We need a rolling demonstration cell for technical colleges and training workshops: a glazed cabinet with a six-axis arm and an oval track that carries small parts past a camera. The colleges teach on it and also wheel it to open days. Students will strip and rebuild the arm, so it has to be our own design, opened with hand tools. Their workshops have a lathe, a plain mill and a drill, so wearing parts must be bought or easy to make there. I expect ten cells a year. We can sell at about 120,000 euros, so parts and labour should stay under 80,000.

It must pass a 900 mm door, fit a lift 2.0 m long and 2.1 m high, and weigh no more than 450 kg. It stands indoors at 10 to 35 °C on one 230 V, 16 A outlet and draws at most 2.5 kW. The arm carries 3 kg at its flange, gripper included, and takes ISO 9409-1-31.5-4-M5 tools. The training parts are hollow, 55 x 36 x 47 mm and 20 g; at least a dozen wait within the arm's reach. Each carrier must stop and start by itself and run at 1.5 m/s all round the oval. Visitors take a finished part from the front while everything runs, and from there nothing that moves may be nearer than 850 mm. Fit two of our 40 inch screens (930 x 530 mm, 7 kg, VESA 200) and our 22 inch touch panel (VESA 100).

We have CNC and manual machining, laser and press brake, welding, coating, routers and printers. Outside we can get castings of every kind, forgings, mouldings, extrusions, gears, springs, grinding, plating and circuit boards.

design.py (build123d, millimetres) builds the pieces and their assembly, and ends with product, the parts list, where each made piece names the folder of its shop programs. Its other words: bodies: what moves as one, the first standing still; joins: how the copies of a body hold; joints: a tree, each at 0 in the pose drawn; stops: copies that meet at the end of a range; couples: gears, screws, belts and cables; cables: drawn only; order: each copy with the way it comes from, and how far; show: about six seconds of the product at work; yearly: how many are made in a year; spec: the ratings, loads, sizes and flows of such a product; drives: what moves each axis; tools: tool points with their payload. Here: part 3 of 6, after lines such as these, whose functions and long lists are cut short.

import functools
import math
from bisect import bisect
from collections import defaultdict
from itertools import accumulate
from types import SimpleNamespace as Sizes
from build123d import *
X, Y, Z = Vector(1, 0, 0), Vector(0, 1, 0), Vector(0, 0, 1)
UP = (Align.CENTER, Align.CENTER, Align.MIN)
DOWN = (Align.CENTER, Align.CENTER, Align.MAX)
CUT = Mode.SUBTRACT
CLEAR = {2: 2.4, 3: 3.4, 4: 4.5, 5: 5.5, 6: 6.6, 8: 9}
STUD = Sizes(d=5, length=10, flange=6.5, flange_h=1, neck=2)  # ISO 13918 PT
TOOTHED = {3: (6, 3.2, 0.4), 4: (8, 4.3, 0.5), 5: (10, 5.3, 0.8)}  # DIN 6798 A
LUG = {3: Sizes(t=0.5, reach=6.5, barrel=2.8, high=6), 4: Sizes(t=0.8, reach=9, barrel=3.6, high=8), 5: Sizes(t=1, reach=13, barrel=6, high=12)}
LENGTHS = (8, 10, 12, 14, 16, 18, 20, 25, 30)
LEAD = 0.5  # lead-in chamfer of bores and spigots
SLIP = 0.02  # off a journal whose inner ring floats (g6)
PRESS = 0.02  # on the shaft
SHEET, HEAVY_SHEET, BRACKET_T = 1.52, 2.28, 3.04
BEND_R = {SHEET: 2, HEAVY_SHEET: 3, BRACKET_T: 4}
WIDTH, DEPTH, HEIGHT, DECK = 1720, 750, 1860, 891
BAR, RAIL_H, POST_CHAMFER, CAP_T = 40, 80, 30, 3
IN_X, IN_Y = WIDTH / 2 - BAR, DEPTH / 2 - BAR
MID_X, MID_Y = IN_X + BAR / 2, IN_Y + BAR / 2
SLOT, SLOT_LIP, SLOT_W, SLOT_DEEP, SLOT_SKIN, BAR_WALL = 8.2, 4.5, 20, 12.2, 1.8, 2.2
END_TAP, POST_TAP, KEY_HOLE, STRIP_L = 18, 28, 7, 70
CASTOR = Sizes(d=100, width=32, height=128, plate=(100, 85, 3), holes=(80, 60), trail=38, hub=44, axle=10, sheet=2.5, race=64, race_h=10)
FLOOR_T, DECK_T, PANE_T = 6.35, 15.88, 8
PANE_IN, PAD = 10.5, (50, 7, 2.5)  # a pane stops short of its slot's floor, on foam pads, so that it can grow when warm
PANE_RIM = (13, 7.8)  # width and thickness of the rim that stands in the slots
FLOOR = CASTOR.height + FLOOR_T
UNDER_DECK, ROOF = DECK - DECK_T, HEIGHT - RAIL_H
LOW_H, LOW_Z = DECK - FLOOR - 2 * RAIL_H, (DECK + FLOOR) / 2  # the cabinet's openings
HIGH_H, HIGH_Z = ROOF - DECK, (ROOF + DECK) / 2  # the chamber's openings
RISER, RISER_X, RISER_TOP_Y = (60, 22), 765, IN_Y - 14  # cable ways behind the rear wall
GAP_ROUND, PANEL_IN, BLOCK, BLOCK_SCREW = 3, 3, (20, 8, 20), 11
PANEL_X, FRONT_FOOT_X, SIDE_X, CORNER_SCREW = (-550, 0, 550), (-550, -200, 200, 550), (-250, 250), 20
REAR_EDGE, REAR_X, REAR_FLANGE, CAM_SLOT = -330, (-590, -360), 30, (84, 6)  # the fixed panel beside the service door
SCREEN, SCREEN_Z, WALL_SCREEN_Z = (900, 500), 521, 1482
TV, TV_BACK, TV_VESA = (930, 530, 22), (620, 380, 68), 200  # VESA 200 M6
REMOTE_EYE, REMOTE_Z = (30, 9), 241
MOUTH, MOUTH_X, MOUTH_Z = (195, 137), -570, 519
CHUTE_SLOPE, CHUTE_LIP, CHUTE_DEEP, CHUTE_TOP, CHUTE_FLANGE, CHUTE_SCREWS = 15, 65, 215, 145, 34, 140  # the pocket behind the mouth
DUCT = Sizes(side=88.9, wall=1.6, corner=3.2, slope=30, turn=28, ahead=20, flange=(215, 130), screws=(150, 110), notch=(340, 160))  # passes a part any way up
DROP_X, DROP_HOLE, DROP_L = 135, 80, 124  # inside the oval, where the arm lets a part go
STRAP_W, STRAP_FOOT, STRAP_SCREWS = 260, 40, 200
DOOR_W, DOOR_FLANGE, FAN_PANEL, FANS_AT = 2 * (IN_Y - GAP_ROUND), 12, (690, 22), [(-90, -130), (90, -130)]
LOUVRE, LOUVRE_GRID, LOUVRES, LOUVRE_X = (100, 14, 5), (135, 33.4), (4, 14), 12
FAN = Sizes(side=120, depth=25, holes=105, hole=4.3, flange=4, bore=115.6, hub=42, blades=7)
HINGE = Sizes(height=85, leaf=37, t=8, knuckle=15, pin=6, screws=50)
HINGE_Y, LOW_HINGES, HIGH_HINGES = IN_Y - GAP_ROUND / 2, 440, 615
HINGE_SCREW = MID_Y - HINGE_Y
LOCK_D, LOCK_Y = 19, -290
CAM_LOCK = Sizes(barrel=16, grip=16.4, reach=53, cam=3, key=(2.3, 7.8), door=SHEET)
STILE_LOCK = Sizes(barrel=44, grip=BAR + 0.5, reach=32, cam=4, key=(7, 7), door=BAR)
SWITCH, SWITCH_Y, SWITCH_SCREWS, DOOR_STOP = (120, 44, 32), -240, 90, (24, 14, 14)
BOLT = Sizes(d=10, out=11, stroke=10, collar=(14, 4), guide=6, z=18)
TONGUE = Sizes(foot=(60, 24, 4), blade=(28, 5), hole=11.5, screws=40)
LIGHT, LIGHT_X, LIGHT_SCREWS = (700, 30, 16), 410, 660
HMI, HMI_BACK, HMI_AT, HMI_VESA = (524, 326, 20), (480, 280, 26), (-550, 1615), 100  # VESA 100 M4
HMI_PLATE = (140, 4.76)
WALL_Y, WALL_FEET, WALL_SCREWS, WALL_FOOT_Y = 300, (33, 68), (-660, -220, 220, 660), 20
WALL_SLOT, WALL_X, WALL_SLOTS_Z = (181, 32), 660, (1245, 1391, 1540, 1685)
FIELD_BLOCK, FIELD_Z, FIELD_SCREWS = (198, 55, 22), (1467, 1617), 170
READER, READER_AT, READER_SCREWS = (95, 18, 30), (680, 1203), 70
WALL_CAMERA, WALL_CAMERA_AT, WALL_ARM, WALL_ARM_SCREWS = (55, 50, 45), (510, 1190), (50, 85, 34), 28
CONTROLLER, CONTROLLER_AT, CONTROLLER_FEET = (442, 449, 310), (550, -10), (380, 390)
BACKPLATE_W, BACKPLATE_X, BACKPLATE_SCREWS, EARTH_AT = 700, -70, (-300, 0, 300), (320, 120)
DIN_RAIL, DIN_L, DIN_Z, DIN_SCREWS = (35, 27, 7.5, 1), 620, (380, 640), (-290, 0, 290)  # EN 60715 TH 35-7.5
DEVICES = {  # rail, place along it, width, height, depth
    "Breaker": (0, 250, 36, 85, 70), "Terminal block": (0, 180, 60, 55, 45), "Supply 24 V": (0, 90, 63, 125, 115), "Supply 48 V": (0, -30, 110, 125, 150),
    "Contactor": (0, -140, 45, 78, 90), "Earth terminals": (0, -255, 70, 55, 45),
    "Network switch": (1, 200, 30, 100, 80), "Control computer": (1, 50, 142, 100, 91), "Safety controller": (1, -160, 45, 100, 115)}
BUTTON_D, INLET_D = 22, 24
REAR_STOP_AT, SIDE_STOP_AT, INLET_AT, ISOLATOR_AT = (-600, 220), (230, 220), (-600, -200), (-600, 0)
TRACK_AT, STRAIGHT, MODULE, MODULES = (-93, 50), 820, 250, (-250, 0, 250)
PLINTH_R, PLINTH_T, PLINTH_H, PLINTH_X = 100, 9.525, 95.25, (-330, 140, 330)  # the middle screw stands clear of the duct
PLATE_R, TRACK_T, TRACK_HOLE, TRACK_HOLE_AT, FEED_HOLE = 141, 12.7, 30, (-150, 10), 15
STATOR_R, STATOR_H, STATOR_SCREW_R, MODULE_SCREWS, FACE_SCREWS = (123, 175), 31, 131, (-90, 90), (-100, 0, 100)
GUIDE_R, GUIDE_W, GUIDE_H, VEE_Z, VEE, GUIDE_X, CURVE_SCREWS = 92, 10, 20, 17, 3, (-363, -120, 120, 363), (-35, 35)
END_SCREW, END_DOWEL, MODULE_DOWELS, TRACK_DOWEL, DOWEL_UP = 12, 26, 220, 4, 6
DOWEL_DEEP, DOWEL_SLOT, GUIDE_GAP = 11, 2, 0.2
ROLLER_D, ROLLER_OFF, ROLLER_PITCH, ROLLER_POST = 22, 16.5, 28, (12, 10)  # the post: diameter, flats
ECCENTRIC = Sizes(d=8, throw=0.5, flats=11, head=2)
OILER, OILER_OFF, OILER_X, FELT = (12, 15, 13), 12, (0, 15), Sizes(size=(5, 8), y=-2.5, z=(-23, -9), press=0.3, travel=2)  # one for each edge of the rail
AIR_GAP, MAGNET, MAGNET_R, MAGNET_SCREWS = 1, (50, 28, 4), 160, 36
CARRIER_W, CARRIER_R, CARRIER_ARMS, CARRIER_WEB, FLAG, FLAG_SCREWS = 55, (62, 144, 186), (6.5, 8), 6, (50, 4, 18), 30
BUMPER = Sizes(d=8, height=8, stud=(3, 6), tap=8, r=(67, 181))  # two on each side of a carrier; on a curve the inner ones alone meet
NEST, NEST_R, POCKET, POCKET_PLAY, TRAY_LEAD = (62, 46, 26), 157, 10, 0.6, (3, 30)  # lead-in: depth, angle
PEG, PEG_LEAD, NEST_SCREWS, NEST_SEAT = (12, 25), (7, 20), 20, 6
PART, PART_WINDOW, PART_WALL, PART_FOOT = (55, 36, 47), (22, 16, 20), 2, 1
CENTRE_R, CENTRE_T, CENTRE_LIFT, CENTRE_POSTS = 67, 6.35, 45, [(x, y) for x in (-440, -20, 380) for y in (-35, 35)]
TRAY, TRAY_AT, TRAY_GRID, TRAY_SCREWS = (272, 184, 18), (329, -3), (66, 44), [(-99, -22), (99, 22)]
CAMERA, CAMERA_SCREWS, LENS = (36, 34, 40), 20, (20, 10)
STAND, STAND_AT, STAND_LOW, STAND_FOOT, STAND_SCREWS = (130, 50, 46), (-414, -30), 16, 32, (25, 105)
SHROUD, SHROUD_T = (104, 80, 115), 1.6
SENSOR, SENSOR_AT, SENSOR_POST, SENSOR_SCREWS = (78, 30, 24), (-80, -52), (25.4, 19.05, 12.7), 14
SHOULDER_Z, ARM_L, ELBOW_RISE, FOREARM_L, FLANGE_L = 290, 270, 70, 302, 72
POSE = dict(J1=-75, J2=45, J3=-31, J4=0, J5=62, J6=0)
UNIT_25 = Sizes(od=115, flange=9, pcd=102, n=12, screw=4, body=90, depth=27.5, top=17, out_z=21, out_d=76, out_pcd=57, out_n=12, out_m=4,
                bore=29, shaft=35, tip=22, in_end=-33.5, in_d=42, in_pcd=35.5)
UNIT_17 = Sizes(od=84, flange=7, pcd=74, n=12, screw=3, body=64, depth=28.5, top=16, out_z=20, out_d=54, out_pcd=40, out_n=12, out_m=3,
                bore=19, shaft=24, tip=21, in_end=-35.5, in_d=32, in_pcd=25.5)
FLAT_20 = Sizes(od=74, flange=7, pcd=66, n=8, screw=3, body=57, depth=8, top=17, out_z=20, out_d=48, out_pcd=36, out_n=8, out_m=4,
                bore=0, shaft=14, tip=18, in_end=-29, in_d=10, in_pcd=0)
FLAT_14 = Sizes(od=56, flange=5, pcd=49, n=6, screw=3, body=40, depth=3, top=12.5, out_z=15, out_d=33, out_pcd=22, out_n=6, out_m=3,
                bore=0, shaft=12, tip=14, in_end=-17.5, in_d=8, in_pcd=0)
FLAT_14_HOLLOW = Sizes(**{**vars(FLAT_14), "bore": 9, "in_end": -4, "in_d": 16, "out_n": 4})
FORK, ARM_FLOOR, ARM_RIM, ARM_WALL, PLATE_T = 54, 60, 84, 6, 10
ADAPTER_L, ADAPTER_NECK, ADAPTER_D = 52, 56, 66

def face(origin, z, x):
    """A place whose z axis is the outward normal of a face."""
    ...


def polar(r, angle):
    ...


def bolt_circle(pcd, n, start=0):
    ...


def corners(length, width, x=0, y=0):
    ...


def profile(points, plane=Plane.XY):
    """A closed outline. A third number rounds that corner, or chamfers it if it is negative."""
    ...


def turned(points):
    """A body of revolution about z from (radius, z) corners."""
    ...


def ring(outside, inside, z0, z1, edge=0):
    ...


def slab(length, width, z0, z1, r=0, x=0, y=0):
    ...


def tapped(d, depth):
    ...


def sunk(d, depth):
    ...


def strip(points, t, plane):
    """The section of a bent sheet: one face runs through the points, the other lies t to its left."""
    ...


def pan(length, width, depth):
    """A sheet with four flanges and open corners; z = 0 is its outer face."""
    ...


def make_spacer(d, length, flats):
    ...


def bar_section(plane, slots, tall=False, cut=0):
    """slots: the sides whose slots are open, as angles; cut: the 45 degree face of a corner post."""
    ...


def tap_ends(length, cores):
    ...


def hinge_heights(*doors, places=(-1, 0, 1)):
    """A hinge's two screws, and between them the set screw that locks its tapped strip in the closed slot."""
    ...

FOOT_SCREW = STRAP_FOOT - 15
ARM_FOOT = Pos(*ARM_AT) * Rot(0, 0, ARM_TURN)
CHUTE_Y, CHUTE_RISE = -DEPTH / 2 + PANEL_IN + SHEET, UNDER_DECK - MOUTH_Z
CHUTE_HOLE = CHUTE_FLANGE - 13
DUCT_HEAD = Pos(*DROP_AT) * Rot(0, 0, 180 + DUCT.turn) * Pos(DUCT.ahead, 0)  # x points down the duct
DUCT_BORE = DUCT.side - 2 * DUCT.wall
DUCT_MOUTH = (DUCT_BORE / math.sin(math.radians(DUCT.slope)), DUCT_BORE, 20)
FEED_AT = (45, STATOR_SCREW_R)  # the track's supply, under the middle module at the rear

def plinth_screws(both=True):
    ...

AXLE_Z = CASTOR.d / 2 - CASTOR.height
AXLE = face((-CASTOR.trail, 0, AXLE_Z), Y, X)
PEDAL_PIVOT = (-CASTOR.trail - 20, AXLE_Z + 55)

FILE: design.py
def make_castor_fork():
    c, top = CASTOR, -CASTOR.plate[2] - CASTOR.race_h
    with BuildPart() as fork:
        with BuildSketch(Plane.XZ):
            with Locations((-c.trail, AXLE_Z)):
                Circle(1.3 * c.axle)
            add(profile([(-c.trail - 12.5, AXLE_Z + 3), (-c.trail + 10, AXLE_Z - 8), (c.race / 2, top - c.race_h), (c.race / 2, top), (-c.race / 2, top),
                         (-c.race / 2 - 5, top - 3), (PEDAL_PIVOT[0] - 6, PEDAL_PIVOT[1] + 5, 5)]))
        extrude(amount=c.hub / 2 + c.sheet, both=True)
        add(slab(2 * c.d, c.hub, -c.height, top - c.sheet), mode=CUT)
        add(slab(c.d, c.hub, -c.height, top, x=-c.race / 2 - c.d / 2), mode=CUT)
        add(turned([(0, top), (c.race / 2, top), (0.46 * c.race, top + c.race_h / 2), (0, top + c.race_h / 2)]))
        Hole(6.1)
        with Locations(AXLE):
            Cylinder(c.axle / 2, c.hub + 2 * c.sheet)
            for z in (c.hub / 2 + c.sheet, -c.hub / 2 - c.sheet - 6.5):
                with Locations((0, 0, z)):
                    add(make_spacer(3, 6.5, 16))
        with Locations(face((PEDAL_PIVOT[0], 0, PEDAL_PIVOT[1]), Y, X)):
            Cylinder(2.5, c.hub + 2 * c.sheet + 2)
        x, z = PEDAL_PIVOT
        extrude(profile([(x + 4, z - 4, 3), (x + 4, z + 4, 3), (x - 4, z + 4), (x - 18, z - 0.7), (x - 54, z - 8.7), (x - 54, z - 11.3), (x - 18, z - 3.3), (x - 4, z - 4)], Plane.XZ),
                c.hub / 2 - 0.4, both=True)
    return fork.part


def make_castor_wheel():
    c = CASTOR
    side = [(c.axle / 2 + 0.1, c.hub / 2 - 0.2), (11, c.hub / 2 - 0.2), (11, 6), (0.33 * c.d, 6), (0.33 * c.d, 15), (0.38 * c.d, 15), (0.38 * c.d, c.width / 2), (c.d / 2, c.width / 2, 5)]
    with BuildPart() as wheel:
        with Locations(AXLE):
            add(turned(side + [(r, -z, *edge) for r, z, *edge in side[::-1]]))
    return wheel.part

# ---------------------------------------------------------------- panes and panels: x across, y up, z outward

def block_spots(width, height, top, bottom, sides=()):
    """Where a panel's screws stand, and the way from the frame to each."""
    spots = [((x, a * (height / 2 - BLOCK_SCREW)), Y * -a) for a, xs in ((-1, bottom), (1, top)) for x in xs]
    return spots + [((a * (width / 2 - BLOCK_SCREW), b * (height / 2 - CORNER_SCREW)), X * -a) for a in sides for b in (-1, 0, 1)]


FRONT_SPOTS = block_spots(2 * IN_X, LOW_H, PANEL_X, FRONT_FOOT_X, (-1, 1))
REAR_SPOTS = block_spots(2 * IN_X, LOW_H, REAR_X, REAR_X, (-1,))
HIGH_SPOTS = block_spots(2 * IN_X, HIGH_H, PANEL_X, PANEL_X, (-1, 1))
FAN_SPOTS = block_spots(2 * IN_Y, LOW_H, SIDE_X, SIDE_X)
STUDS = [(MOUTH_X + a * CHUTE_SCREWS / 2, MOUTH_Z + CHUTE_TOP + CHUTE_HOLE - LOW_Z) for a in (-1, 1)]


def panel(height, spots):
    with BuildPart() as sheet:
        add(slab(2 * IN_X - 2, height - 2, 0, SHEET, 2))
        with Locations(*[spot for spot, _ in spots]):
            Hole(CLEAR[5] / 2)
    return sheet.part


def make_front_panel():
    with BuildPart() as front:
        add(panel(LOW_H, FRONT_SPOTS))
        with BuildSketch():
            with Locations((0, SCREEN_Z - LOW_Z)):
                RectangleRounded(*SCREEN, 2)
            with Locations((MOUTH_X, MOUTH_Z + MOUTH[1] / 2 - LOW_Z)):
                RectangleRounded(*MOUTH, 8)
            with Locations((0, REMOTE_Z - LOW_Z)):
                SlotOverall(*REMOTE_EYE)
        extrude(amount=SHEET, mode=CUT)
    return front.part


def make_lower_rear_panel():
    """Stays in place with the inlet and the switches; the service door's cam locks in its flange."""
    with BuildPart() as rear:
        extrude(strip([(REAR_EDGE, SHEET - REAR_FLANGE), (REAR_EDGE, SHEET), (1 - IN_X, SHEET)], SHEET, Plane.XZ), LOW_H / 2 - 1, both=True)
        with BuildSketch(Plane.YZ.offset(REAR_EDGE)), Locations((0, PANEL_IN + SHEET - CAM_LOCK.grip + 0.5 - CAM_SLOT[1] / 2)):
            SlotOverall(*CAM_SLOT)
        extrude(amount=-SHEET, mode=CUT)
        with Locations(*[spot for spot, _ in REAR_SPOTS]):
            Hole(CLEAR[5] / 2)
        with Locations(REAR_STOP_AT, ISOLATOR_AT):
            Hole(BUTTON_D / 2 + 0.15)
        with Locations(INLET_AT):
            Hole(INLET_D / 2 + 0.15)
    return rear.part


def make_upper_rear_panel():
    with BuildPart() as rear:
        add(panel(HIGH_H, HIGH_SPOTS))
        with Locations(*corners(TV_VESA, TV_VESA, 0, WALL_SCREEN_Z - HIGH_Z)):
            Hole(CLEAR[6] / 2)
    return rear.part


def make_fan_panel():
    with BuildPart() as cover:
        add(pan(FAN_PANEL[0], LOW_H + 8, FAN_PANEL[1]))
        with BuildSketch():
            with Locations(*[spot for spot, _ in FAN_SPOTS]):
                Circle(CLEAR[5] / 2)
            with Locations(SIDE_STOP_AT):
                Circle(BUTTON_D / 2 + 0.15)
            with Locations(*FANS_AT):  # finger guards
                with Locations(*corners(FAN.holes, FAN.holes)):
                    Circle(CLEAR[4] / 2)
                for y in range(-48, 49, 8):
                    with Locations((0, y)):
                        SlotOverall(round(2 * math.sqrt((FAN.bore / 2 - 2) ** 2 - y * y)), 5)
        extrude(amount=-SHEET, mode=CUT)
    return cover.part


def louvre_hood():
    length, w, h = LOUVRE
    with BuildPart() as hood:
        extrude(profile([(-w / 2, 0), (w / 2, 0), (-w / 2, h)], Plane.YZ), length / 2, both=True)
        extrude(profile([(-length / 2, 0), (length / 2, 0), (length / 2 - h, h), (h - length / 2, h)], Plane.XZ), w, both=True, mode=Mode.INTERSECT)
    return hood.part


def louvre_spots():
    return [(LOUVRE_X + (i - (LOUVRES[0] - 1) / 2) * LOUVRE_GRID[0], (k - (LOUVRES[1] - 1) / 2) * LOUVRE_GRID[1]) for i in range(LOUVRES[0]) for k in range(LOUVRES[1])]


def door_lock_x(width):
    return LOCK_Y + DOOR_W - width


def sheet_door(width):
    """Its hinges stand at x = HINGE_Y."""
    with BuildPart() as door:
        with Locations(((DOOR_W - width) / 2, 0)):
            add(pan(width, LOW_H - 2 * GAP_ROUND, DOOR_FLANGE))
        with Locations(*[(HINGE_Y - HINGE_SCREW, y) for y in hinge_heights((0, LOW_HINGES), places=(-1, 1))]):
            Hole(CLEAR[6] / 2)
        with Locations((door_lock_x(width), 0)):
            Hole(LOCK_D / 2 + 0.1)
    return door.part


SERVICE_W = IN_X - REAR_EDGE - 2 * GAP_ROUND


def make_service_door():
    """Lays open the backplate, with the breaker and the fuses."""
    return sheet_door(SERVICE_W)


def make_louvred_door():
    hood = louvre_hood()
    with BuildPart() as door:
        add(sheet_door(DOOR_W))
        with Locations(*louvre_spots()):
            add(hood)
            with Locations((0, 0, -SHEET)):
                add(hood, mode=CUT)
    return door.part


PANE_H = HIGH_H + SLOT_DEEP + PANE_IN


def make_glazing_pad():
    """As sold; the slot's floor squeezes it by a third."""
    return slab(*PAD[:2], 0, PAD[2])


def rebated(sheet):
    """Plastic sheet may come 5 % too thick for the slots, so its rim is routed to size."""
    box, (rim, t) = sheet.bounding_box(), PANE_RIM
    with BuildPart() as pane:
        add(sheet)
        with BuildSketch(Plane.XY.offset(box.max.Z)), Locations((box.center().X, box.center().Y)):
            Rectangle(box.size.X, box.size.Y)
            Rectangle(box.size.X - 2 * rim, box.size.Y - 2 * rim, mode=CUT)
        extrude(amount=t - PANE_T, mode=CUT)
    return pane.part


def make_front_pane():
    """z = 0 is its inner face, y = 0 its lower edge."""
    with BuildPart() as pane:
        add(slab(2 * (IN_X + PANE_IN), PANE_H, 0, PANE_T, y=PANE_H / 2))
        add(slab(HMI_BACK[0] + 8, HMI_BACK[1] + 8, 0, PANE_T, 10, HMI_AT[0], HMI_AT[1] - DECK + SLOT_DEEP), mode=CUT)
    return rebated(pane.part)


def make_roof_panel():
    """x = 0 is the side of the roof bar."""
    length, r = IN_X - BAR / 2, 3
    side = [(-PANE_IN, IN_Y - 1), (2, IN_Y - 1, r), (2, IN_Y + PANE_IN), (length - 2, IN_Y + PANE_IN), (length - 2, IN_Y - 1, r), (length + PANE_IN, IN_Y - 1)]
    with BuildPart() as sheet:
        extrude(profile([(x, -y, *edge) for x, y, *edge in side] + side[::-1]), PANE_T)
    return rebated(sheet.part)


DOOR_H = HIGH_H - 2 * GAP_ROUND
STILE_X, DOOR_RAIL_Y = (DOOR_W - BAR) / 2, (DOOR_H - BAR) / 2


def door_section(head=False):
    """The head rail has a second slot, inside, for the tongue."""
    return bar_section(Plane.YZ, (0, 270) if head else (0,))


def make_door_rail(head=False):
    with BuildPart() as rail:
        extrude(door_section(head), DOOR_W / 2 - BAR, both=True)
        tap_ends(DOOR_W - 2 * BAR, (0,))
    return rail.part


def make_stile(hinged):
    """Along x, with its slot toward +y and its outer face toward +z."""
    with BuildPart() as stile:
        extrude(door_section(), DOOR_H / 2, both=True)
        with Locations(*[face((a * DOOR_RAIL_Y, BAR / 2, 0), Y, X) for a in (-1, 1)]):
            Hole(KEY_HOLE / 2, BAR)
        if hinged:
            with Locations(*[(x, 0, BAR / 2) for x in hinge_heights((0, HIGH_HINGES))]):
                Hole(CLEAR[6] / 2, SLOT_LIP)
        else:
            with Locations((0, -2, BAR / 2)):
                Hole(LOCK_D / 2 + 0.25, BAR)
    return stile.part


DOOR_PANE_X = DOOR_W / 2 - BAR + PANE_IN


def make_door_pane():
    return rebated(slab(2 * DOOR_PANE_X, DOOR_H - 2 * (BAR - PANE_IN), -PANE_T / 2, PANE_T / 2))


def make_hinge_leaf(way):
    """The pin lies along y; way is 1 for the post's leaf and -1 for the door's."""
    h, r = HINGE, HINGE.knuckle / 2
    with BuildPart() as leaf:
        add(slab(h.leaf - 2, h.height, 0, h.t, x=way * (h.leaf / 2 + 1)))
        with Locations(face((0, 0, h.t), Y, X)):
            Cylinder(r, h.height)
            if way > 0:
                Box(2 * r + 3, 2 * h.t + 2, h.height / 2 + 0.2, mode=CUT)
                Cylinder(h.pin / 2, h.height)
            else:
                with Locations((0, 0, h.height / 2), (0, 0, -h.height / 2)):
                    Box(2 * r + 3, 2 * h.t + 2, h.height / 2, mode=CUT)
                Cylinder(h.pin / 2 + 0.05, h.height, mode=CUT)
        with Locations(*[(way * HINGE_SCREW, a * h.screws / 2, h.t) for a in (-1, 1)]):
            sunk(6, h.t)
    return leaf.part


def make_lock_barrel(lock):
    return turned([(6.55, -lock.barrel), (LOCK_D / 2, -lock.barrel), (LOCK_D / 2, 0), (11.5, 0), (11.5, 2.5, -1), (6.55, 2.5)])


def make_lock_plug(lock):
    """Locked, with its cam toward +x."""
    root, tip, t, crank = -lock.barrel - 0.2, -lock.grip, lock.cam, 14
    with BuildPart() as plug:
        add(ring(13, 0, root, 2.5))
        add(ring(16, 0, root - t, root))
        add(slab(crank, 16, root - t, root, x=crank / 2))
        add(slab(t, 16, root - t, tip, x=crank + t / 2))
        add(slab(lock.reach - crank, 16, tip - t, tip, x=(lock.reach + crank) / 2))
        add(slab(*lock.key, -14, 2.5), mode=CUT)
    return plug.part


def make_lock_handle(length, height, t):
    with BuildPart() as handle:
        add(slab(*[side + PRESS for side in STILE_LOCK.key], -10, 2.6))
        add(ring(16, 0, 2.6, height - t + 2))
        add(slab(14, length, height - t, height, 6))
    return handle.part


# The arm lets a part fall through the drop tube into the duct, which brings it into the pocket behind the mouth, where it waits.
# The pocket's pieces: y = 0 is the front panel's back, z = 0 the lower edge of the mouth.
POCKET_AT = Pos(MOUTH_X, CHUTE_Y, MOUTH_Z)
DUCT_AXIS = Pos(0, 0, UNDER_DECK - BRACKET_T) * DUCT_HEAD * Rot(0, DUCT.slope, 0)
DUCT_REACH = 800


def chute_floor(y):
    return (y - SHEET) * math.tan(math.radians(CHUTE_SLOPE)) - CHUTE_LIP


def chute_side(x):
    """Stands out under the floor, for the weld."""
    back, top = CHUTE_DEEP + 2 * SHEET, CHUTE_TOP + 2 * SHEET
    return profile([(0, chute_floor(0) - 10), (back, chute_floor(back) - 10), (back, top), (0, top)], Plane.YZ.offset(x))


def make_chute():
    with BuildPart() as chute:
        extrude(strip([(CHUTE_DEEP + CHUTE_FLANGE, CHUTE_RISE), (CHUTE_DEEP, CHUTE_RISE), (CHUTE_DEEP, chute_floor(CHUTE_DEEP)), (SHEET, -CHUTE_LIP), (SHEET, 0)],
                      SHEET, Plane.YZ), MOUTH[0] / 2, both=True)
        with Locations((0, CHUTE_DEEP + CHUTE_HOLE, CHUTE_RISE)), Locations(*bolt_circle(CHUTE_SCREWS, 2)):
            Hole(CLEAR[6] / 2, SHEET)
    return chute.part


def make_chute_lid():
    """The pocket's top and left wall."""
    w, r = MOUTH[0] / 2, BEND_R[SHEET]
    with BuildPart() as lid:
        extrude(strip([(-w, -2 * CHUTE_LIP), (-w, CHUTE_TOP), (w, CHUTE_TOP)], SHEET, Plane.XZ.offset(-CHUTE_DEEP)), CHUTE_DEEP - r - SHEET, dir=-Y)
        extrude(chute_side(0), 2 * w, both=True, mode=Mode.INTERSECT)
        extrude(strip([(0, CHUTE_TOP + CHUTE_FLANGE), (0, CHUTE_TOP), (CHUTE_DEEP, CHUTE_TOP)], SHEET, Plane.YZ.offset(w)), 2 * w - r, dir=-X)
        with Locations(face((0, 0, CHUTE_TOP + CHUTE_HOLE), -Y, X)), Locations(*bolt_circle(CHUTE_SCREWS, 2)):
            Hole(STUD.flange / 2 + 0.25, SHEET)
    return lid.part


def make_chute_cheek():
    """The pocket's right wall, with a window where the duct arrives."""
    w = MOUTH[0] / 2
    axis = POCKET_AT.inverse() * DUCT_AXIS
    way = (axis * Pos(X)).position - axis.position
    edges = [(axis * Pos(0, *corners(DUCT.side, DUCT.side)[k])).position for k in (0, 1, 3, 2)]
    with BuildPart() as cheek:
        extrude(chute_side(w), SHEET, dir=X)
        extrude(profile([(*tuple(p + way * ((w - p.X) / way.X))[1:], 3) for p in edges], Plane.YZ.offset(w)), SHEET, dir=X, mode=CUT)
    return cheek.part


def make_duct():
    """Square tube along x, mitred to its flange and to the cheek, from which it stands 1 mm off."""
    with BuildPart() as duct:
        with BuildSketch(Plane.YZ):
            RectangleRounded(DUCT.side, DUCT.side, DUCT.corner)
            RectangleRounded(DUCT_BORE, DUCT_BORE, DUCT.corner - DUCT.wall, mode=CUT)
        extrude(amount=DUCT_REACH, both=True)
        for end in (face((0, 0, UNDER_DECK - BRACKET_T), -Z, X), face((MOUTH_X + MOUTH[0] / 2 + SHEET + 1, 0, 0), X, Y)):
            split(bisect_by=Plane(DUCT_AXIS.inverse() * end))
    return duct.part


def make_duct_flange():
    with BuildPart() as flange:
        with BuildSketch():
            RectangleRounded(*DUCT.flange, 10)
            RectangleRounded(*DUCT_MOUTH, mode=CUT)
            with Locations(*corners(*DUCT.screws)):
                Circle(CLEAR[6] / 2, mode=CUT)
        extrude(amount=BRACKET_T)
    return flange.part


def make_drop_tube():
    return ring(DUCT.side, DUCT_BORE, 0, DROP_L)


def upright(width, t, screws):
    """A channel from the floor to the deck; z = 0 is its face, y = 0 the floor."""
    height = UNDER_DECK - FLOOR
    with BuildPart() as channel:
        extrude(strip([(height, -STRAP_FOOT), (height, 0), (0, 0), (0, -STRAP_FOOT)], t, Plane.YZ), width / 2, both=True)
        with Locations(*[face((x, 0, -FOOT_SCREW), Y, X) for x in screws]):
            Hole(CLEAR[6] / 2)
    return channel.part


def make_screen_strap():
    with BuildPart() as strap:
        add(upright(STRAP_W, HEAVY_SHEET, (-STRAP_SCREWS / 2, STRAP_SCREWS / 2)))
        with Locations(*corners(TV_VESA, TV_VESA, 0, SCREEN_Z - FLOOR)):
            Hole(CLEAR[6] / 2)
    return strap.part


def make_backplate():
    with BuildPart() as plate:
        add(upright(BACKPLATE_W, HEAVY_SHEET, BACKPLATE_SCREWS))
        add(slab(DUCT.notch[0], 2 * DUCT.notch[1], -STRAP_FOOT, 0, 10, y=UNDER_DECK - FLOOR), mode=CUT)
        with Locations(*[(x, z - FLOOR) for x in DIN_SCREWS for z in DIN_Z], EARTH_AT):
            Hole(CLEAR[5] / 2)
    return plate.part


def make_rear_wall():
    """z = 0 is its face, y = 0 the deck."""
    low, high = WALL_FEET
    with BuildPart() as wall:
        extrude(strip([(HIGH_H, -high), (HIGH_H, 0), (0, 0), (0, -low)], SHEET, Plane.YZ), IN_X - 2, both=True)
        with BuildSketch(), Locations((0, -DECK)):
            with Locations((0, WALL_SCREEN_Z)):
                RectangleRounded(*SCREEN, 2)
            with Locations(*[(WALL_X, z) for z in WALL_SLOTS_Z]):
                SlotOverall(*WALL_SLOT)
            for spot, apart in [((WALL_X, z), FIELD_SCREWS) for z in FIELD_Z] + [(READER_AT, READER_SCREWS)]:
                with Locations(spot):
                    Circle(6)
                    with Locations(*bolt_circle(apart, 2)):
                        Circle(CLEAR[4] / 2)
            with Locations((WALL_CAMERA_AT[0], WALL_CAMERA_AT[1] + WALL_ARM[2] - 11)), Locations(*bolt_circle(WALL_ARM_SCREWS, 2)):
                Circle(CLEAR[4] / 2)
            with Locations((WALL_CAMERA_AT[0], WALL_CAMERA_AT[1] - WALL_CAMERA[1] / 2)):
                Circle(6)
        extrude(amount=-SHEET, mode=CUT)
        with Locations(face((0, 0, 0), -Y, X)):  # the flanges
            with Locations(*[(x, -WALL_FOOT_Y) for x in WALL_SCREWS]):
                Hole(CLEAR[5] / 2, SHEET)
            for a in (-1, 1):
                add(slab(RISER[0], 2 * RISER[1], -SHEET, 0, 8, a * RISER_X, WALL_Y - IN_Y), mode=CUT)
        with Locations(face((0, HIGH_H, 0), Y, X)):
            with Locations(*[(x, MID_Y - WALL_Y) for x in WALL_SCREWS]):
                Hole(CLEAR[5] / 2, SHEET)
            with Locations(*[(a * RISER_X, RISER_TOP_Y - WALL_Y) for a in (-1, 1)]):
                Hole(RISER[1] / 2, SHEET)
            for x in PANEL_X:
                add(slab(2 * BLOCK[0], 2 * BAR, -SHEET, 0, 5, x, MID_Y - WALL_Y + BAR - 12), mode=CUT)
    return wall.part


def make_camera_arm():
    """z = 0 is the wall, y = 0 the top of the camera."""
    width, reach, rise = WALL_ARM
    with BuildPart() as arm:
        extrude(strip([(0, reach), (0, 0), (rise, 0)], BRACKET_T, Plane.YZ), width / 2, both=True)
        with Locations((0, rise - 11)), Locations(*bolt_circle(WALL_ARM_SCREWS, 2)):
            Hole(CLEAR[4] / 2)
        with Locations(face((0, 0, reach - WALL_CAMERA[2] / 2), Y, X)), Locations(*bolt_circle(CAMERA_SCREWS, 2)):
            Hole(CLEAR[3] / 2)
    return arm.part


def make_panel_bracket():
    """About the middle of the touch panel."""
    top, low = HEIGHT - 1.5 * BAR - HMI_AT[1], -HMI_VESA / 2 - 20
    with BuildPart() as plate:
        add(slab(HMI_PLATE[0], top + 15 - low, 0, HMI_PLATE[1], 8, y=(top + 15 + low) / 2))
        with Locations(*corners(HMI_VESA, HMI_VESA)):
            Hole(CLEAR[4] / 2)
        with Locations((0, top)), Locations(*bolt_circle(HMI_VESA, 2)):
            Hole(CLEAR[6] / 2)
    return plate.part


# ---------------------------------------------------------------- bought screens, sensors and controls; z = 0 is the face that is fixed

def boxed(size, r, holes, d, depth):
    """A housing with tapped holes in its back."""
    with BuildPart() as box:
        add(slab(*size[:2], 0, size[2], r))
        with Locations(*[face((x, y, 0), -Z, X) for x, y in holes]):
            Hole(d / 2, depth)
    return box.part


def make_screen():
    with BuildPart() as tv:
        add(boxed(TV_BACK, 30, corners(TV_VESA, TV_VESA), 6, 12))
        add(slab(*TV[:2], TV_BACK[2] - TV[2], TV_BACK[2], 4))
    return tv.part


HMI_FRONT = HMI_BACK[2] + HMI[2]


def make_touch_panel():
    with BuildPart() as case:
        add(boxed(HMI_BACK, 8, corners(HMI_VESA, HMI_VESA), 4, 10))
        add(slab(*HMI[:2], HMI_BACK[2], HMI_FRONT, 8))
        add(slab(HMI[0] - 8, HMI[1] - 8, HMI_FRONT - 4, HMI_FRONT, 5), mode=CUT)
    return case.part


def make_touch_glass():
    return slab(HMI[0] - 11, HMI[1] - 11, HMI_FRONT - 3, HMI_FRONT, 4)


def make_glass_tape():
    with BuildPart() as tape:
        add(slab(HMI[0] - 8.4, HMI[1] - 8.4, HMI_FRONT - 4, HMI_FRONT - 3, 5))
        add(slab(HMI[0] - 36, HMI[1] - 36, 0, HMI_FRONT), mode=CUT)
    return tape.part


def make_field_block():
    with BuildPart() as block:
        add(boxed(FIELD_BLOCK, 16, bolt_circle(FIELD_SCREWS, 2), 4, 10))
        with Locations((0, 0, FIELD_BLOCK[2])), GridLocations(30, 26, 6, 2):  # M12 sockets
            Cylinder(8, 5, align=UP)
            with Locations((0, 0, 5)):
                Hole(5.5, 10)
    return block.part


def make_reader():
    return boxed(READER, 7, bolt_circle(READER_SCREWS, 2), 4, 10)


def make_camera(size):
    """Looks along +y."""
    with BuildPart() as camera:
        add(boxed((size[0], size[2], size[1]), 0, bolt_circle(CAMERA_SCREWS, 2), 3, 7))
        fillet(camera.edges().filter_by(Axis.Y), 5)
        with Locations(face((0, size[2] / 2, size[1] / 2), Y, X)):
            add(turned([(0, 0), (LENS[0] / 2, 0), (LENS[0] / 2, LENS[1], -LEAD), (LENS[0] / 2 - 2, LENS[1]), (LENS[0] / 2 - 2, 3), (0, 3)]))
    return camera.part


def make_sensor():
    return boxed(SENSOR, 4, bolt_circle(SENSOR_SCREWS, 2), 3, 8)


def lugged(size, apart, y=0):
    """A housing with two sunk holes for M5 screws."""
    with BuildPart() as box:
        add(slab(*size[:2], 0, size[2], 4, y=y))
        with Locations((0, 0, size[2])), Locations(*bolt_circle(apart, 2)):
            Hole(5, size[2] - 6)
            Hole(CLEAR[5] / 2)
    return box.part


BOLT_SEAT = face((0, -BAR / 2 - GAP_ROUND, BOLT.z), Y, X)  # level with the door's top
TONGUE_AT = Pos(0, -BAR - GAP_ROUND)


def make_door_switch():
    """A guard lock; the door shuts against its two lugs."""
    low = BOLT_SEAT.position.Y
    with BuildPart() as switch:
        add(lugged(SWITCH, SWITCH_SCREWS, low + SWITCH[1] / 2))
        for a in (-1, 1):
            add(slab(DOOR_STOP[0], 2 * DOOR_STOP[1], 0, DOOR_STOP[2], 4, a * (SWITCH[0] - DOOR_STOP[0]) / 2, low))
        with Locations(BOLT_SEAT):
            add(ring(BOLT.d + 0.1, 0, 0, BOLT.guide), mode=CUT)
            add(ring(BOLT.collar[0] + 0.1, 0, BOLT.guide, BOLT.guide + BOLT.collar[1] + BOLT.stroke), mode=CUT)
    return switch.part


def make_door_bolt():
    r, top = BOLT.collar[0] / 2, BOLT.guide + BOLT.collar[1]
    return turned([(0, -BOLT.out), (BOLT.d / 2, -BOLT.out, -1.5), (BOLT.d / 2, BOLT.guide), (r, BOLT.guide), (r, top), (0, top)])


def make_door_tongue():
    """Holds the coded tag that the lock reads."""
    (length, width, t), (wide, thick) = TONGUE.foot, TONGUE.blade
    with BuildPart() as tongue:
        add(slab(length, width, 0, t, 3))
        add(slab(wide, thick, 0, SWITCH[2], y=(width + thick) / 2))
        with Locations(*bolt_circle(TONGUE.screws, 2)):
            Hole(CLEAR[5] / 2)
        with Locations(face((0, width / 2 + thick, BOLT.z), Y, X)):
            Hole(TONGUE.hole / 2, thick)
    return tongue.part


def make_light():
    return lugged(LIGHT, LIGHT_SCREWS)


def make_robot_controller():
    with BuildPart() as case:
        add(boxed(CONTROLLER, 4, corners(*CONTROLLER_FEET), 6, 12))
        with Locations(face((CONTROLLER[0] / 2, 0, CONTROLLER[2] / 2), X, Y)), GridLocations(90, 120, 4, 2):  # keyed sockets
            Cylinder(14, 10, align=UP)
    return case.part


def make_din_rail():
    wide, narrow, high, t = DIN_RAIL
    side = [(narrow / 2, 0), (narrow / 2, high - t), (wide / 2, high - t), (wide / 2, high), (narrow / 2 - t, high), (narrow / 2 - t, t)]
    with BuildPart() as rail:
        extrude(profile(side + [(-y, z) for y, z in side[::-1]], Plane.YZ), DIN_L / 2, both=True)
        with Locations(*[(x, 0) for x in DIN_SCREWS]):
            Hole(CLEAR[5] / 2)
    return rail.part


def make_device(name):
    (width, height, depth), (wide, narrow, high, t) = DEVICES[name][2:], DIN_RAIL
    with BuildPart() as case:
        add(slab(width, height, 2, depth - 14))
        add(slab(width, height - 30, depth - 14, depth))  # the terminals lie in the steps
        add(slab(width, narrow + 2, 0, high), mode=CUT)
        add(slab(width, wide + 0.1, high - t, high), mode=CUT)
    return case.part


def make_lock_washer(outside, inside, t):
    return ring(outside, inside, 0, t)


def make_earth_lug(d):
    (outside, inside, _), s = TOOTHED[d], LUG[d]
    with BuildPart() as lug:
        add(ring(outside, 0, 0, s.t))
        add(slab(s.barrel - 0.4, s.reach, 0, s.t, y=s.reach / 2))
        with Locations((0, s.reach)):
            Cylinder(s.barrel / 2, s.high, align=UP)
        Hole(inside / 2)
    return lug.part


def make_grommet(hole, t=SHEET):
    r = hole / 2
    return turned([(r - 3, 2, -LEAD), (r + 2, 2, 1.5), (r + 2, 0), (r, 0), (r, -t), (r + 1.2, -t), (r, -t - 2), (r - 3, -t - 2, -LEAD)])


def make_stop_head():
    return turned([(0, 11), (9, 11), (9, 20), (20, 24), (20, 39, 8), (0, 39)])


def make_contact_block():
    with BuildPart() as block:
        add(slab(30, 38, -47, -13, 2))
        add(ring(BUTTON_D, 0, -18, -13), mode=CUT)
    return block.part


def make_isolator_knob():
    with BuildPart() as knob:
        add(ring(44, 0, 11, 17, 1))
        add(slab(10, 44, 17, 33, 4))
    return knob.part


def make_fan_frame():
    f = FAN
    with BuildPart() as frame:
        add(slab(f.side, f.side, 0, f.flange, 6))
        add(slab(f.side, f.side, f.depth - f.flange, f.depth, 6))
        add(ring(f.side - 0.4, 0, 0, f.depth))
        Hole(f.bore / 2)
        add(ring(f.hub, 0, f.depth - 3.4, f.depth))
        with Locations(Pos(), Rot(0, 0, 90)):
            add(slab(f.bore + 1, 4.4, f.depth - 3.4, f.depth))
        with Locations(*corners(f.holes, f.holes)):
            Cylinder(4.5, f.depth, align=UP)
            Hole(f.hole / 2)
    return frame.part


def make_fan_rotor():
    f = FAN
    with BuildPart() as rotor:
        add(ring(f.hub, 0, 0.5, f.depth - 3.5))
        with PolarLocations(f.hub / 2 + 15, f.blades), Locations((0, 0, 11)):
            Box(38, 26, 1.2, rotation=(40, 0, 0))
    return rotor.part


# ---------------------------------------------------------------- track

CARRIER_UNDER = STATOR_H + AIR_GAP + MAGNET[2]
CARRIER_TOP = CARRIER_UNDER + CARRIER_ARMS[1]
CARRIER_LOW = -AIR_GAP - MAGNET[2] - CARRIER_ARMS[0]
ROLLERS = [(-ROLLER_PITCH / 2, GUIDE_R + ROLLER_OFF), (ROLLER_PITCH / 2, GUIDE_R + ROLLER_OFF), (0, GUIDE_R - ROLLER_OFF)]
ECCENTRIC_AT = (ECCENTRIC.throw, GUIDE_R - ROLLER_OFF)
OILERS = [(x, GUIDE_R + side * OILER_OFF) for x, side in zip(OILER_X, (1, -1))]
MAGNET_HOLES = [(a * MAGNET_SCREWS / 2, MAGNET_R) for a in (-1, 1)]
MAGNET_SUNK = 3.5
NEST_HOLES = bolt_circle(NEST_SCREWS, 2, 90)
# A carrier has no brake and coasts if the mains fail; its bumpers meet the next carrier's before the nests or the inner corners do
BUMPER_FACES = [face((a * CARRIER_W / 2, 0, CARRIER_TOP - CARRIER_ARMS[1] / 2), X * a, Y) for a in (-1, 1)]
BUMPER_HOLES = [(r, 0) for r in BUMPER.r]
CURVE_IN = ROLLERS[0][1] - math.sqrt(ROLLERS[0][1] ** 2 - ROLLERS[0][0] ** 2)  # a carrier stands so much further in on a curve
LEAD_IN = STRAIGHT / 2 - len(MODULES) * MODULE / 2
CENTRE_TOP = CENTRE_LIFT + CENTRE_T


def make_plinth_half():
    r = PLINTH_R - PLINTH_T
    with BuildPart() as plinth:
        with Locations((STRAIGHT / 2, 0)):
            add(ring(2 * PLINTH_R, 2 * r, 0, PLINTH_H))
        add(slab(STRAIGHT, 4 * r, 0, PLINTH_H), mode=CUT)
        add(slab(STRAIGHT - 0.2, PLINTH_T, 0, PLINTH_H, x=0.1, y=-r - PLINTH_T / 2))
        for x, y in plinth_screws(False):
            with Locations((x, y, PLINTH_H), face((x, y, 0), -Z, X)):
                tapped(5, 11)
    return plinth.part


def both_ends(spots):
    return spots + [(-x, -y) for x, y in spots]


def at_ends(r, x):
    """On a curve's two lead-ins; a negative x lies on the straight that meets them."""
    return [(STRAIGHT / 2 - LEAD_IN + x, a * r) for a in (-1, 1)]


def on_curve(r):
    return [(STRAIGHT / 2 + x, y) for x, y in (polar(r, a) for a in CURVE_SCREWS)] + at_ends(r, END_SCREW)


# Rails and modules are pinned to the plate close to each of their joints, in a hole at one and in a slot at the other
GUIDE_L = STRAIGHT - 2 * LEAD_IN
GUIDE_PINS = [(a * (GUIDE_L / 2 - END_DOWEL), GUIDE_R) for a in (-1, 1)]
MODULE_PINS = [(a * MODULE_DOWELS / 2, STATOR_SCREW_R) for a in (-1, 1)]
MODULE_HOLES = both_ends([(m + x, STATOR_SCREW_R) for m in MODULES for x in MODULE_SCREWS] + on_curve(STATOR_SCREW_R))
GUIDE_HOLES = both_ends([(x, GUIDE_R) for x in GUIDE_X] + on_curve(GUIDE_R))
TRACK_PINS = both_ends(GUIDE_PINS + [(m + x, y) for m in MODULES for x, y in MODULE_PINS] + at_ends(GUIDE_R, END_DOWEL) + at_ends(STATOR_SCREW_R, END_DOWEL))


def pin_slot():
    with BuildPart() as slot:
        with BuildSketch():
            SlotCenterToCenter(DOWEL_SLOT, TRACK_DOWEL)
        extrude(amount=DOWEL_UP + 2)
    return slot.part


def pin_holes(spots):
    """The slot points at the hole, so that the pins' pitch may stray and the plate may grow."""
    hole, slot = (Vector(spot) for spot in spots)
    with Locations(face(hole, -Z, X)):
        Hole(TRACK_DOWEL / 2, DOWEL_UP + 2)
    with Locations(face(slot, Z, slot - hole)):
        add(pin_slot(), mode=CUT)


def make_track_plate():
    with BuildPart() as plate:
        with BuildSketch():
            SlotCenterToCenter(STRAIGHT, 2 * PLATE_R)
            with Locations(TRACK_HOLE_AT):
                Circle(TRACK_HOLE / 2, mode=CUT)
            with Locations((DROP_X, 0)):
                Circle(DUCT.side / 2 + 0.1, mode=CUT)
        extrude(amount=-TRACK_T)
        with Locations(FEED_AT):
            Hole(FEED_HOLE / 2)
        with Locations(*plinth_screws()):
            sunk(5, TRACK_T)
        with Locations(*MODULE_HOLES):
            Hole(CLEAR[5] / 2)
        with Locations(*GUIDE_HOLES):
            Hole(4 / 2)
        with Locations(*TRACK_PINS):
            Hole(TRACK_DOWEL / 2, DOWEL_DEEP)
        with Locations(*CENTRE_POSTS):
            Hole(5 / 2)
    return plate.part


def make_straight_module():
    inner, outer = STATOR_R
    with BuildPart() as module:
        add(slab(MODULE - 0.2, outer - inner, 0, STATOR_H, y=(inner + outer) / 2))
        with Locations(*[face((x, STATOR_SCREW_R, 0), -Z, X) for x in MODULE_SCREWS]):
            Hole(5 / 2, 12)
        pin_holes(MODULE_PINS)
        with Locations(*[face((x, outer, STATOR_H / 2), Y, X) for x in FACE_SCREWS]):
            sunk(4, 2.5)
            Hole(4 / 2, 10)
    return module.part


def make_curve_module():
    (inner, outer), x = STATOR_R, STRAIGHT / 2
    with BuildPart() as module:
        with Locations((x, 0)):
            add(ring(2 * (outer - CURVE_IN), 2 * inner, 0, STATOR_H))
        add(slab(STRAIGHT, 4 * outer, 0, STATOR_H), mode=CUT)
        for a in (-1, 1):
            extrude(profile([(x, a * inner), (x, a * (outer - CURVE_IN)), (x - LEAD_IN, a * outer), (x - LEAD_IN, a * inner)]), STATOR_H, dir=Z)
        with Locations(*[face((x, y, 0), -Z, X) for x, y in on_curve(STATOR_SCREW_R)]):
            Hole(5 / 2, 12)
        pin_holes(at_ends(STATOR_SCREW_R, END_DOWEL))
    return module.part


GUIDE_FLANK = [(GUIDE_W / 2, 0), (GUIDE_W / 2, VEE_Z - VEE), (GUIDE_W / 2 + VEE, VEE_Z), (GUIDE_W / 2, GUIDE_H)]  # half width, height

def inner_roller(share):
    """Its place and the normal of its path, about a curve's centre, while the outer rollers enter the curve one after the other."""
    r = GUIDE_R + ROLLER_OFF
    angle = share * 2 * math.asin(ROLLER_PITCH / 2 / r)
    first = Vector(math.sin(angle), math.cos(angle)) * r
    second = Vector(first.X - math.sqrt(ROLLER_PITCH ** 2 - (r - first.Y) ** 2), r)
    roller = (first + second) / 2 + (first - second).cross(Z) * (2 * ROLLER_OFF / ROLLER_PITCH)
    return roller, (roller * math.sin(angle) - first * (second.X / r)).normalized()


def curve_outline(half, z):
    """The inner flank is ground to the inner roller's path, so that all three rollers bear all the way round."""
    path = [inner_roller(k / 8) for k in range(9)]
    eased, outer, inner = [roller + normal * (ROLLER_OFF - half) for roller, normal in path], GUIDE_R + half, GUIDE_R - half
    with BuildSketch(Plane((STRAIGHT / 2, 0, z))) as outline:
        with BuildLine():
            ThreePointArc((0, outer), (outer, 0), (0, -outer))
            for a in (1, -1):
                Polyline((0, a * outer), (-LEAD_IN, a * outer), (-LEAD_IN, a * inner), (eased[0].X, a * inner))
                Spline([(p.X, a * p.Y) for p in eased], tangents=[(n.Y, -a * n.X) for _, n in (path[0], path[-1])])
            ThreePointArc(eased[-1], (inner - CURVE_IN, 0), (eased[-1].X, -eased[-1].Y))
        make_face()
    return outline.sketch


def make_guide(curved):
    with BuildPart() as guide:
        if curved:
            loft([curve_outline(half, z) for half, z in GUIDE_FLANK], ruled=True)
        else:
            extrude(profile([(GUIDE_R + a * half, z) for a in (1, -1) for half, z in GUIDE_FLANK[::a]], Plane.YZ), GUIDE_L / 2 - GUIDE_GAP, both=True)
        with Locations((0, 0, GUIDE_H)), Locations(*(on_curve(GUIDE_R) if curved else [(x, GUIDE_R) for x in GUIDE_X])):
            Hole(3.75, 4.5)
            Hole(CLEAR[4] / 2)
        pin_holes(at_ends(GUIDE_R, END_DOWEL) if curved else GUIDE_PINS)
    return guide.part


def make_carrier():
    """y is the distance from the middle of the oval."""
    inner, hook, outer = CARRIER_R
    web, under, w = outer - CARRIER_WEB, CARRIER_LOW + CARRIER_ARMS[0], CARRIER_W / 2
    with BuildPart() as carrier:
        extrude(profile([(inner, CARRIER_UNDER), (web, CARRIER_UNDER, 6), (web, under, 6), (hook, under), (hook, CARRIER_LOW), (outer, CARRIER_LOW),
                         (outer, CARRIER_TOP), (inner, CARRIER_TOP)], Plane.YZ), w, both=True)
        with Locations((0, 0, CARRIER_TOP)):
            with Locations(*ROLLERS[:2]):
                sunk(5, CARRIER_ARMS[1])
            with Locations(ECCENTRIC_AT):
                Hole(ECCENTRIC.d / 2, CARRIER_ARMS[1])
            with Locations(*OILERS):
                sunk(3, CARRIER_ARMS[1])
            with Locations(*MAGNET_HOLES):
                Hole(3.25, MAGNET_SUNK)
                Hole(CLEAR[3] / 2)
            with Locations((0, NEST_R)), Locations(*NEST_HOLES):
                Hole(4 / 2, CARRIER_ARMS[1])
        with Locations(face((0, outer, STATOR_H / 2), Y, X)), Locations(*bolt_circle(FLAG_SCREWS, 2)):
            sunk(3, CARRIER_WEB)
        with Locations(*BUMPER_FACES), Locations(*BUMPER_HOLES):
            tapped(BUMPER.stud[0], BUMPER.tap)
    return carrier.part


def make_roller():
    """A screw from above holds it; without that it slides off the rail, toward the stator or the middle."""
    root, r, top, (post, flats) = ROLLER_OFF - GUIDE_W / 2 - VEE + 0.04, ROLLER_D / 2, VEE_Z - CARRIER_UNDER, ROLLER_POST
    with BuildPart() as roller:
        add(turned([(0, top - 4.5), (r, top - 4.5), (r, top - r + root), (root, top), (r, top + r - root), (r, top + 4.5), (post / 2, top + 4.5), (post / 2, 0), (0, 0)]))
        for a in (-1, 1):
            add(slab(post, post - flats, -10, -3, y=a * post / 2), mode=CUT)
        Hole(5 / 2, 10)
    return roller.part


def make_eccentric_bush():
    """A spanner on its head sets the inner roller, on the track; the roller's screw then locks it."""
    e = ECCENTRIC
    with BuildPart() as bush:
        with BuildSketch():
            RegularPolygon(e.flats / 2, 6, major_radius=False)
        extrude(amount=e.head)
        Cylinder((e.d - SLIP) / 2, CARRIER_ARMS[1] - 0.3, align=DOWN)
        with Locations((-e.throw, 0)):
            Hole(5.1 / 2)
    return bush.part


def make_lubricator():
    """Holds the oil and the felt; the rail lies toward -y."""
    with BuildPart() as holder:
        add(slab(*OILER[:2], -OILER[2], 0, 2))
        add(slab(FELT.size[0], FELT.size[1] + FELT.travel, *FELT.z, y=FELT.y + FELT.travel / 2), mode=CUT)
        Hole(3 / 2, 7)
    return holder.part


def make_felt():
    """Its notch is pressed on the rail's V, which it wipes and oils."""
    y, z = GUIDE_W / 2 + VEE - OILER_OFF - FELT.press, VEE_Z - CARRIER_UNDER
    with BuildPart() as felt:
        add(slab(*FELT.size, *FELT.z, y=FELT.y))
        extrude(profile([(y, z), (y - VEE, z + VEE), (y - VEE, z - VEE)], Plane.YZ), FELT.size[0], both=True, mode=CUT)
    return felt.part


def make_magnet_plate():
    return boxed(MAGNET, 2, bolt_circle(MAGNET_SCREWS, 2), 3, MAGNET[2])


def make_flag():
    return boxed((FLAG[0], FLAG[2], FLAG[1]), 2, bolt_circle(FLAG_SCREWS, 2), 3, FLAG[1])


def make_nest():
    """Two pegs reach up inside the part, above its centre of mass, and keep it seated in the curves."""
    floor, inside = NEST[2] - POCKET, [side - 2 * PART_WALL - POCKET_PLAY for side in PART[:2]]
    with BuildPart() as nest:
        add(slab(*NEST[:2], 0, NEST[2], 3))
        add(slab(PART[0] + 2 * POCKET_PLAY, PART[1] + 2 * POCKET_PLAY, floor, NEST[2], 6), mode=CUT)
        chamfer(nest.faces().sort_by(Axis.Z)[-1].inner_wires()[0].edges(), 1)
        with BuildSketch(Plane.XY.offset(floor)):
            RectangleRounded(*inside, 4)
            Rectangle(inside[0] - 2 * PEG[0], inside[1], mode=CUT)
        extrude(amount=PEG[1])
        extrude(nest.faces().group_by(Axis.Z)[-1], PEG_LEAD[0], taper=PEG_LEAD[1])
        with Locations((0, 0, floor)), Locations(*NEST_HOLES):
            Hole(5, floor - NEST_SEAT)
            Hole(CLEAR[4] / 2)
    return nest.part


def make_part():
    """Its window faces -y."""
    (length, width, height), t = PART, PART_WALL
    with BuildPart() as block:
        add(slab(length, width, 0, height, 6))
        fillet(block.edges().group_by(Axis.Z)[-1], 5)
        chamfer(block.edges().group_by(Axis.Z)[0], PART_FOOT)
        add(slab(length - 2 * t, width - 2 * t, 0, height - 2 * t, 4), mode=CUT)
        with Locations(face((0, -width / 2, PART_WINDOW[2] + 4), -Y, X)):
            add(slab(*PART_WINDOW[:2], -2 * t, 0, 2), mode=CUT)
    return block.part


def tray_spots():
    return [((i - 1.5) * TRAY_GRID[0], (k - 1.5) * TRAY_GRID[1]) for i in range(4) for k in range(4)]


def make_tray():
    with BuildPart() as tray:
        add(slab(*TRAY[:2], 0, TRAY[2], 4))
        with BuildSketch(Plane.XY.offset(TRAY[2])), Locations(*tray_spots()):
            RectangleRounded(PART[0] + POCKET_PLAY, PART[1] + POCKET_PLAY, 6)
        extrude(amount=-POCKET, mode=CUT)
        with BuildSketch(Plane.XY.offset(TRAY[2] - TRAY_LEAD[0])), Locations(*tray_spots()):
            RectangleRounded(PART[0] + POCKET_PLAY, PART[1] + POCKET_PLAY, 6)
        extrude(amount=TRAY_LEAD[0], taper=-TRAY_LEAD[1], mode=CUT)
        with Locations((0, 0, TRAY[2] - POCKET)), Locations(*TRAY_SCREWS):
            sunk(4, TRAY[2] - POCKET)
    return tray.part


SHELF_Y = STAND[2] + BRACKET_T - CAMERA[0] / 2
CAMERA_LEAD = (STAND_AT[0] + 70, STAND_AT[1] + SHELF_Y)
CENTRE_TAPS = [(TRAY_AT[0] + x, TRAY_AT[1] + y) for x, y in TRAY_SCREWS] + [(STAND_AT[0] + x, STAND_AT[1] + 12 - STAND_FOOT) for x in STAND_SCREWS]
SENSOR_LEAD, LEAD_HOLE = (SENSOR_AT[0] + 26, SENSOR_AT[1]), 12


def make_centre_plate():
    with BuildPart() as plate:
        with BuildSketch():
            SlotCenterToCenter(STRAIGHT, 2 * CENTRE_R)
            with Locations(CAMERA_LEAD, SENSOR_LEAD):
                Circle(LEAD_HOLE / 2, mode=CUT)
            with Locations((DROP_X, 0)):
                Circle(DROP_HOLE / 2, mode=CUT)
        extrude(amount=-CENTRE_T)
        with Locations(*CENTRE_POSTS):
            sunk(5, CENTRE_T)
        with Locations(*CENTRE_TAPS):
            Hole(4 / 2)
        with Locations(SENSOR_AT), Locations(*bolt_circle(SENSOR_SCREWS, 2)):
            Hole(CLEAR[3] / 2)
    return plate.part


def make_camera_stand():
    """A foot, a tapering upright whose face is y = 0, and a shelf; x = 0 is the end at the camera."""
    (length, height, shelf), t = STAND, BRACKET_T
    with BuildPart() as stand:
        extrude(strip([(-STAND_FOOT, 0), (t, 0), (t, height - t), (shelf + t, height - t)], t, Plane.YZ), length, dir=X)
        extrude(profile([(0, 0), (length, 0), (length, STAND_LOW), (CAMERA[2], height - BEND_R[t] - t - 1), (CAMERA[2], height), (0, height)], Plane.XZ), 60, both=True, mode=Mode.INTERSECT)
        with Locations(*[(x, 12 - STAND_FOOT) for x in STAND_SCREWS]):
            Hole(CLEAR[4] / 2)
        with Locations((CAMERA[2] / 2, SHELF_Y)), Locations(*bolt_circle(CAMERA_SCREWS, 2, 90)):
            Hole(CLEAR[3] / 2)
    return stand.part


def make_shroud():
    """z = 0 is the camera's face."""
    (wide, high, length), t, neck = SHROUD, SHROUD_T, LENS[0] + 4
    with BuildPart() as shroud:
        add(slab(neck, neck, 0, LENS[1]))
        for wall, mode in ((0, Mode.ADD), (t, CUT)):
            with BuildSketch(Plane.XY.offset(LENS[1])):
                Rectangle(neck - 2 * wall, neck - 2 * wall)
            with BuildSketch(Plane.XY.offset(length)):
                Rectangle(wide - 2 * wall, high - 2 * wall)
            loft(mode=mode)
        Hole(LENS[0] / 2 + 0.1)
    return shroud.part


def make_sensor_post():
    with BuildPart() as post:
        add(slab(*SENSOR_POST[:2], 0, SENSOR_POST[2]))
        with Locations(*bolt_circle(SENSOR_SCREWS, 2)):
            Hole(CLEAR[3] / 2)
    return post.part


# ---------------------------------------------------------------- where each copy sits, and the order of assembly

PLACES, BODIES, JOINS, JOINTS, COUPLES, DRIVES, STOPS = defaultdict(list), defaultdict(list, frame=[]), [], [], [], [], []
BENCHES = defaultdict(int)
HERE = [(0, 0)]


def point(place, *spot):
    return [round(c, 4) for c in (place * Pos(*spot or (0, 0, 0))).position]


def way_of(place, way=Z):
    return [round(c, 6) for c in (place * Pos(way)).position - place.position]


def behind(place, t=0):
    """The far side of something t thick."""
    return place * face((0, 0, -t), -Z, X)


def join(how, a, b):
    JOINS.append([a, b, how])


def joint(name, on, moves, place, kind="hinge", way=Z, **words):
    JOINTS.append({"name": name, "type": kind, "on": on, "moves": moves, "at": point(place), "axis": way_of(place, way), **words})


class Bench:
    """A sub-assembly. A way is where a piece comes from, in the coordinates of its place."""

    def __init__(self, name, body="frame"):
        BENCHES[name] += 1
        self.name, self.body, self.steps = f"{name.lower()} {BENCHES[name]}", body, []

    def copy(self, piece, place, body=None):
        PLACES[piece].append(place)
        BODIES[body or self.body].append(name := f"{piece}-{len(PLACES[piece])}")
        return name

    def step(self, copies, place, way, travel, **words):
        self.steps.append({"put": copies, **(words if "path" in words or "in_place" in words else {"from": way_of(place, way), "travel": travel, **words})})
        return copies

    def put(self, piece, place, way=Z, travel=60, body=None, **words):
        return self.step([self.copy(piece, place, body)], place, way, travel, **words)[0]

    def put_all(self, piece, place, spots, way=Z, travel=40, body=None, **words):
        return self.step([self.copy(piece, place * Pos(*spot), body) for spot in spots], place, way, travel, **words)

    def unit(self, parts, way=Z, travel=60):
        return self.step([self.copy(*part) for part in parts], parts[0][1], way, travel)

    def screw(self, d, length, place, spots=HERE, kind="Screw", body=None, room=10):
        return self.put_all(f"{kind} M{d}x{length}", place, spots, Z, length + room, body)

    def take(self, bench, place=Pos(), way=Z, travel=100, **words):
        self.step([bench], place, way, travel, **words)

    def order(self):
        """The groups that it needs, and its own steps."""
        groups, steps = [], []
        for step in self.steps:
            for other in (c for c in step["put"] if isinstance(c, Bench)):
                inner, own = other.order()
                groups += inner + [{"group": other.name, "steps": own}] * (len(own) > 1)
                step = {**step, "put": ["@" + other.name] if len(own) > 1 else own[0]["put"]}
            steps += [step] * bool(step["put"])
        return groups, steps


class Bar(Bench):
    """A profile, with the nuts that are slid in from its end and the screws in its tapped cores."""

    def __init__(self, piece, place, length, along=X, cores=(), body="frame"):
        super().__init__(piece, body)
        self.place, self.piece = place, self.put(piece, place)
        self.nuts = self.step([], place, along, length)
        for way in (X, -X) * bool(cores):
            self.screw(8, 20, place * face(way * (length / 2 + SLOT_LIP), way, Z), [(z, 0) for z in cores], "Button screw")

    def clamp(self, bench, d, thickness, place, spots=HERE, kind="Screw"):
        """Screws something to the face at place, whose x lies along the slot."""
        self.nuts += [self.copy(f"Hammer nut M{d}", place * Pos(*spot, -SLOT_LIP)) for spot in spots]
        return bench.screw(d, next(n for n in LENGTHS if n >= thickness + 8), place * Pos(0, 0, thickness), spots, kind, self.body)

    def strip(self, bench, place):
        """Screws a hinge to a closed slot, in which a set screw has locked a tapped strip since the bench."""
        self.nuts.append(self.copy("Tapped strip", place * Pos(0, 0, -SLOT_LIP)))
        self.screw(6, 10, place * Pos(0, 0, 10 - SLOT_DEEP), kind="Set screw")
        bench.screw(6, 16, place * Pos(0, 0, HINGE.t), bolt_circle(HINGE.screws, 2), "Sunk screw", self.body)

    def inside(self, x=0):
        return self.place * face((x, BAR / 2, -BAR / 2), Y, -X)


# The arm. Its screws, and those of the carriers, are set with medium thread locker.

BASE = Pos(0, 0, DECK) * ARM_FOOT
TURRET = BASE * Rot(0, 0, POSE["J1"])
SHOULDER = TURRET * Pos(0, 0, SHOULDER_Z) * Rot(0, POSE["J2"], 0)
LOWER = SHOULDER * face((0, 0, 0), Y, Z)
SIDE = behind(LOWER, FORK)
ELBOW_AXES = SHOULDER * Pos(0, 0, ARM_L) * Rot(0, POSE["J3"], 0)
ELBOW = ELBOW_AXES * Plane.XZ.location
FOREARM = ELBOW_AXES * Pos(FOREARM_L, 0, ELBOW_RISE) * Rot(POSE["J4"], 0, 0)
WRIST = FOREARM * Rot(0, POSE["J5"] + 90, 0)
TOOL = WRIST * Pos(0, 0, FLANGE_L) * Rot(0, 0, POSE["J6"])
HAND = TOOL * Pos(0, 0, ADAPTER_L)
LINKS = dict(J1=("frame", "turret"), J2=("turret", "lower arm"), J3=("lower arm", "elbow"), J4=("elbow", "forearm"), J5=("forearm", "wrist"), J6=("wrist", "flange"))
# ratio, rated and peak torque in N m, speed in degrees a second
GEARING = dict(J1=(50, 39, 98, 450), J2=(80, 63, 137, 330), J3=(100, 28, 57, 300), J4=(50, 16, 34, 560), J5=(100, 5.4, 19, 360), J6=(50, 3.5, 10, 720))
UNITS = dict(J1=UNIT_25, J2=UNIT_25, J3=FLAT_20, J4=UNIT_17, J5=FLAT_14, J6=FLAT_14_HOLLOW)
DRIVE_AT, OUTPUT_AT, EARTHED, HELD = {}, {}, {}, {}
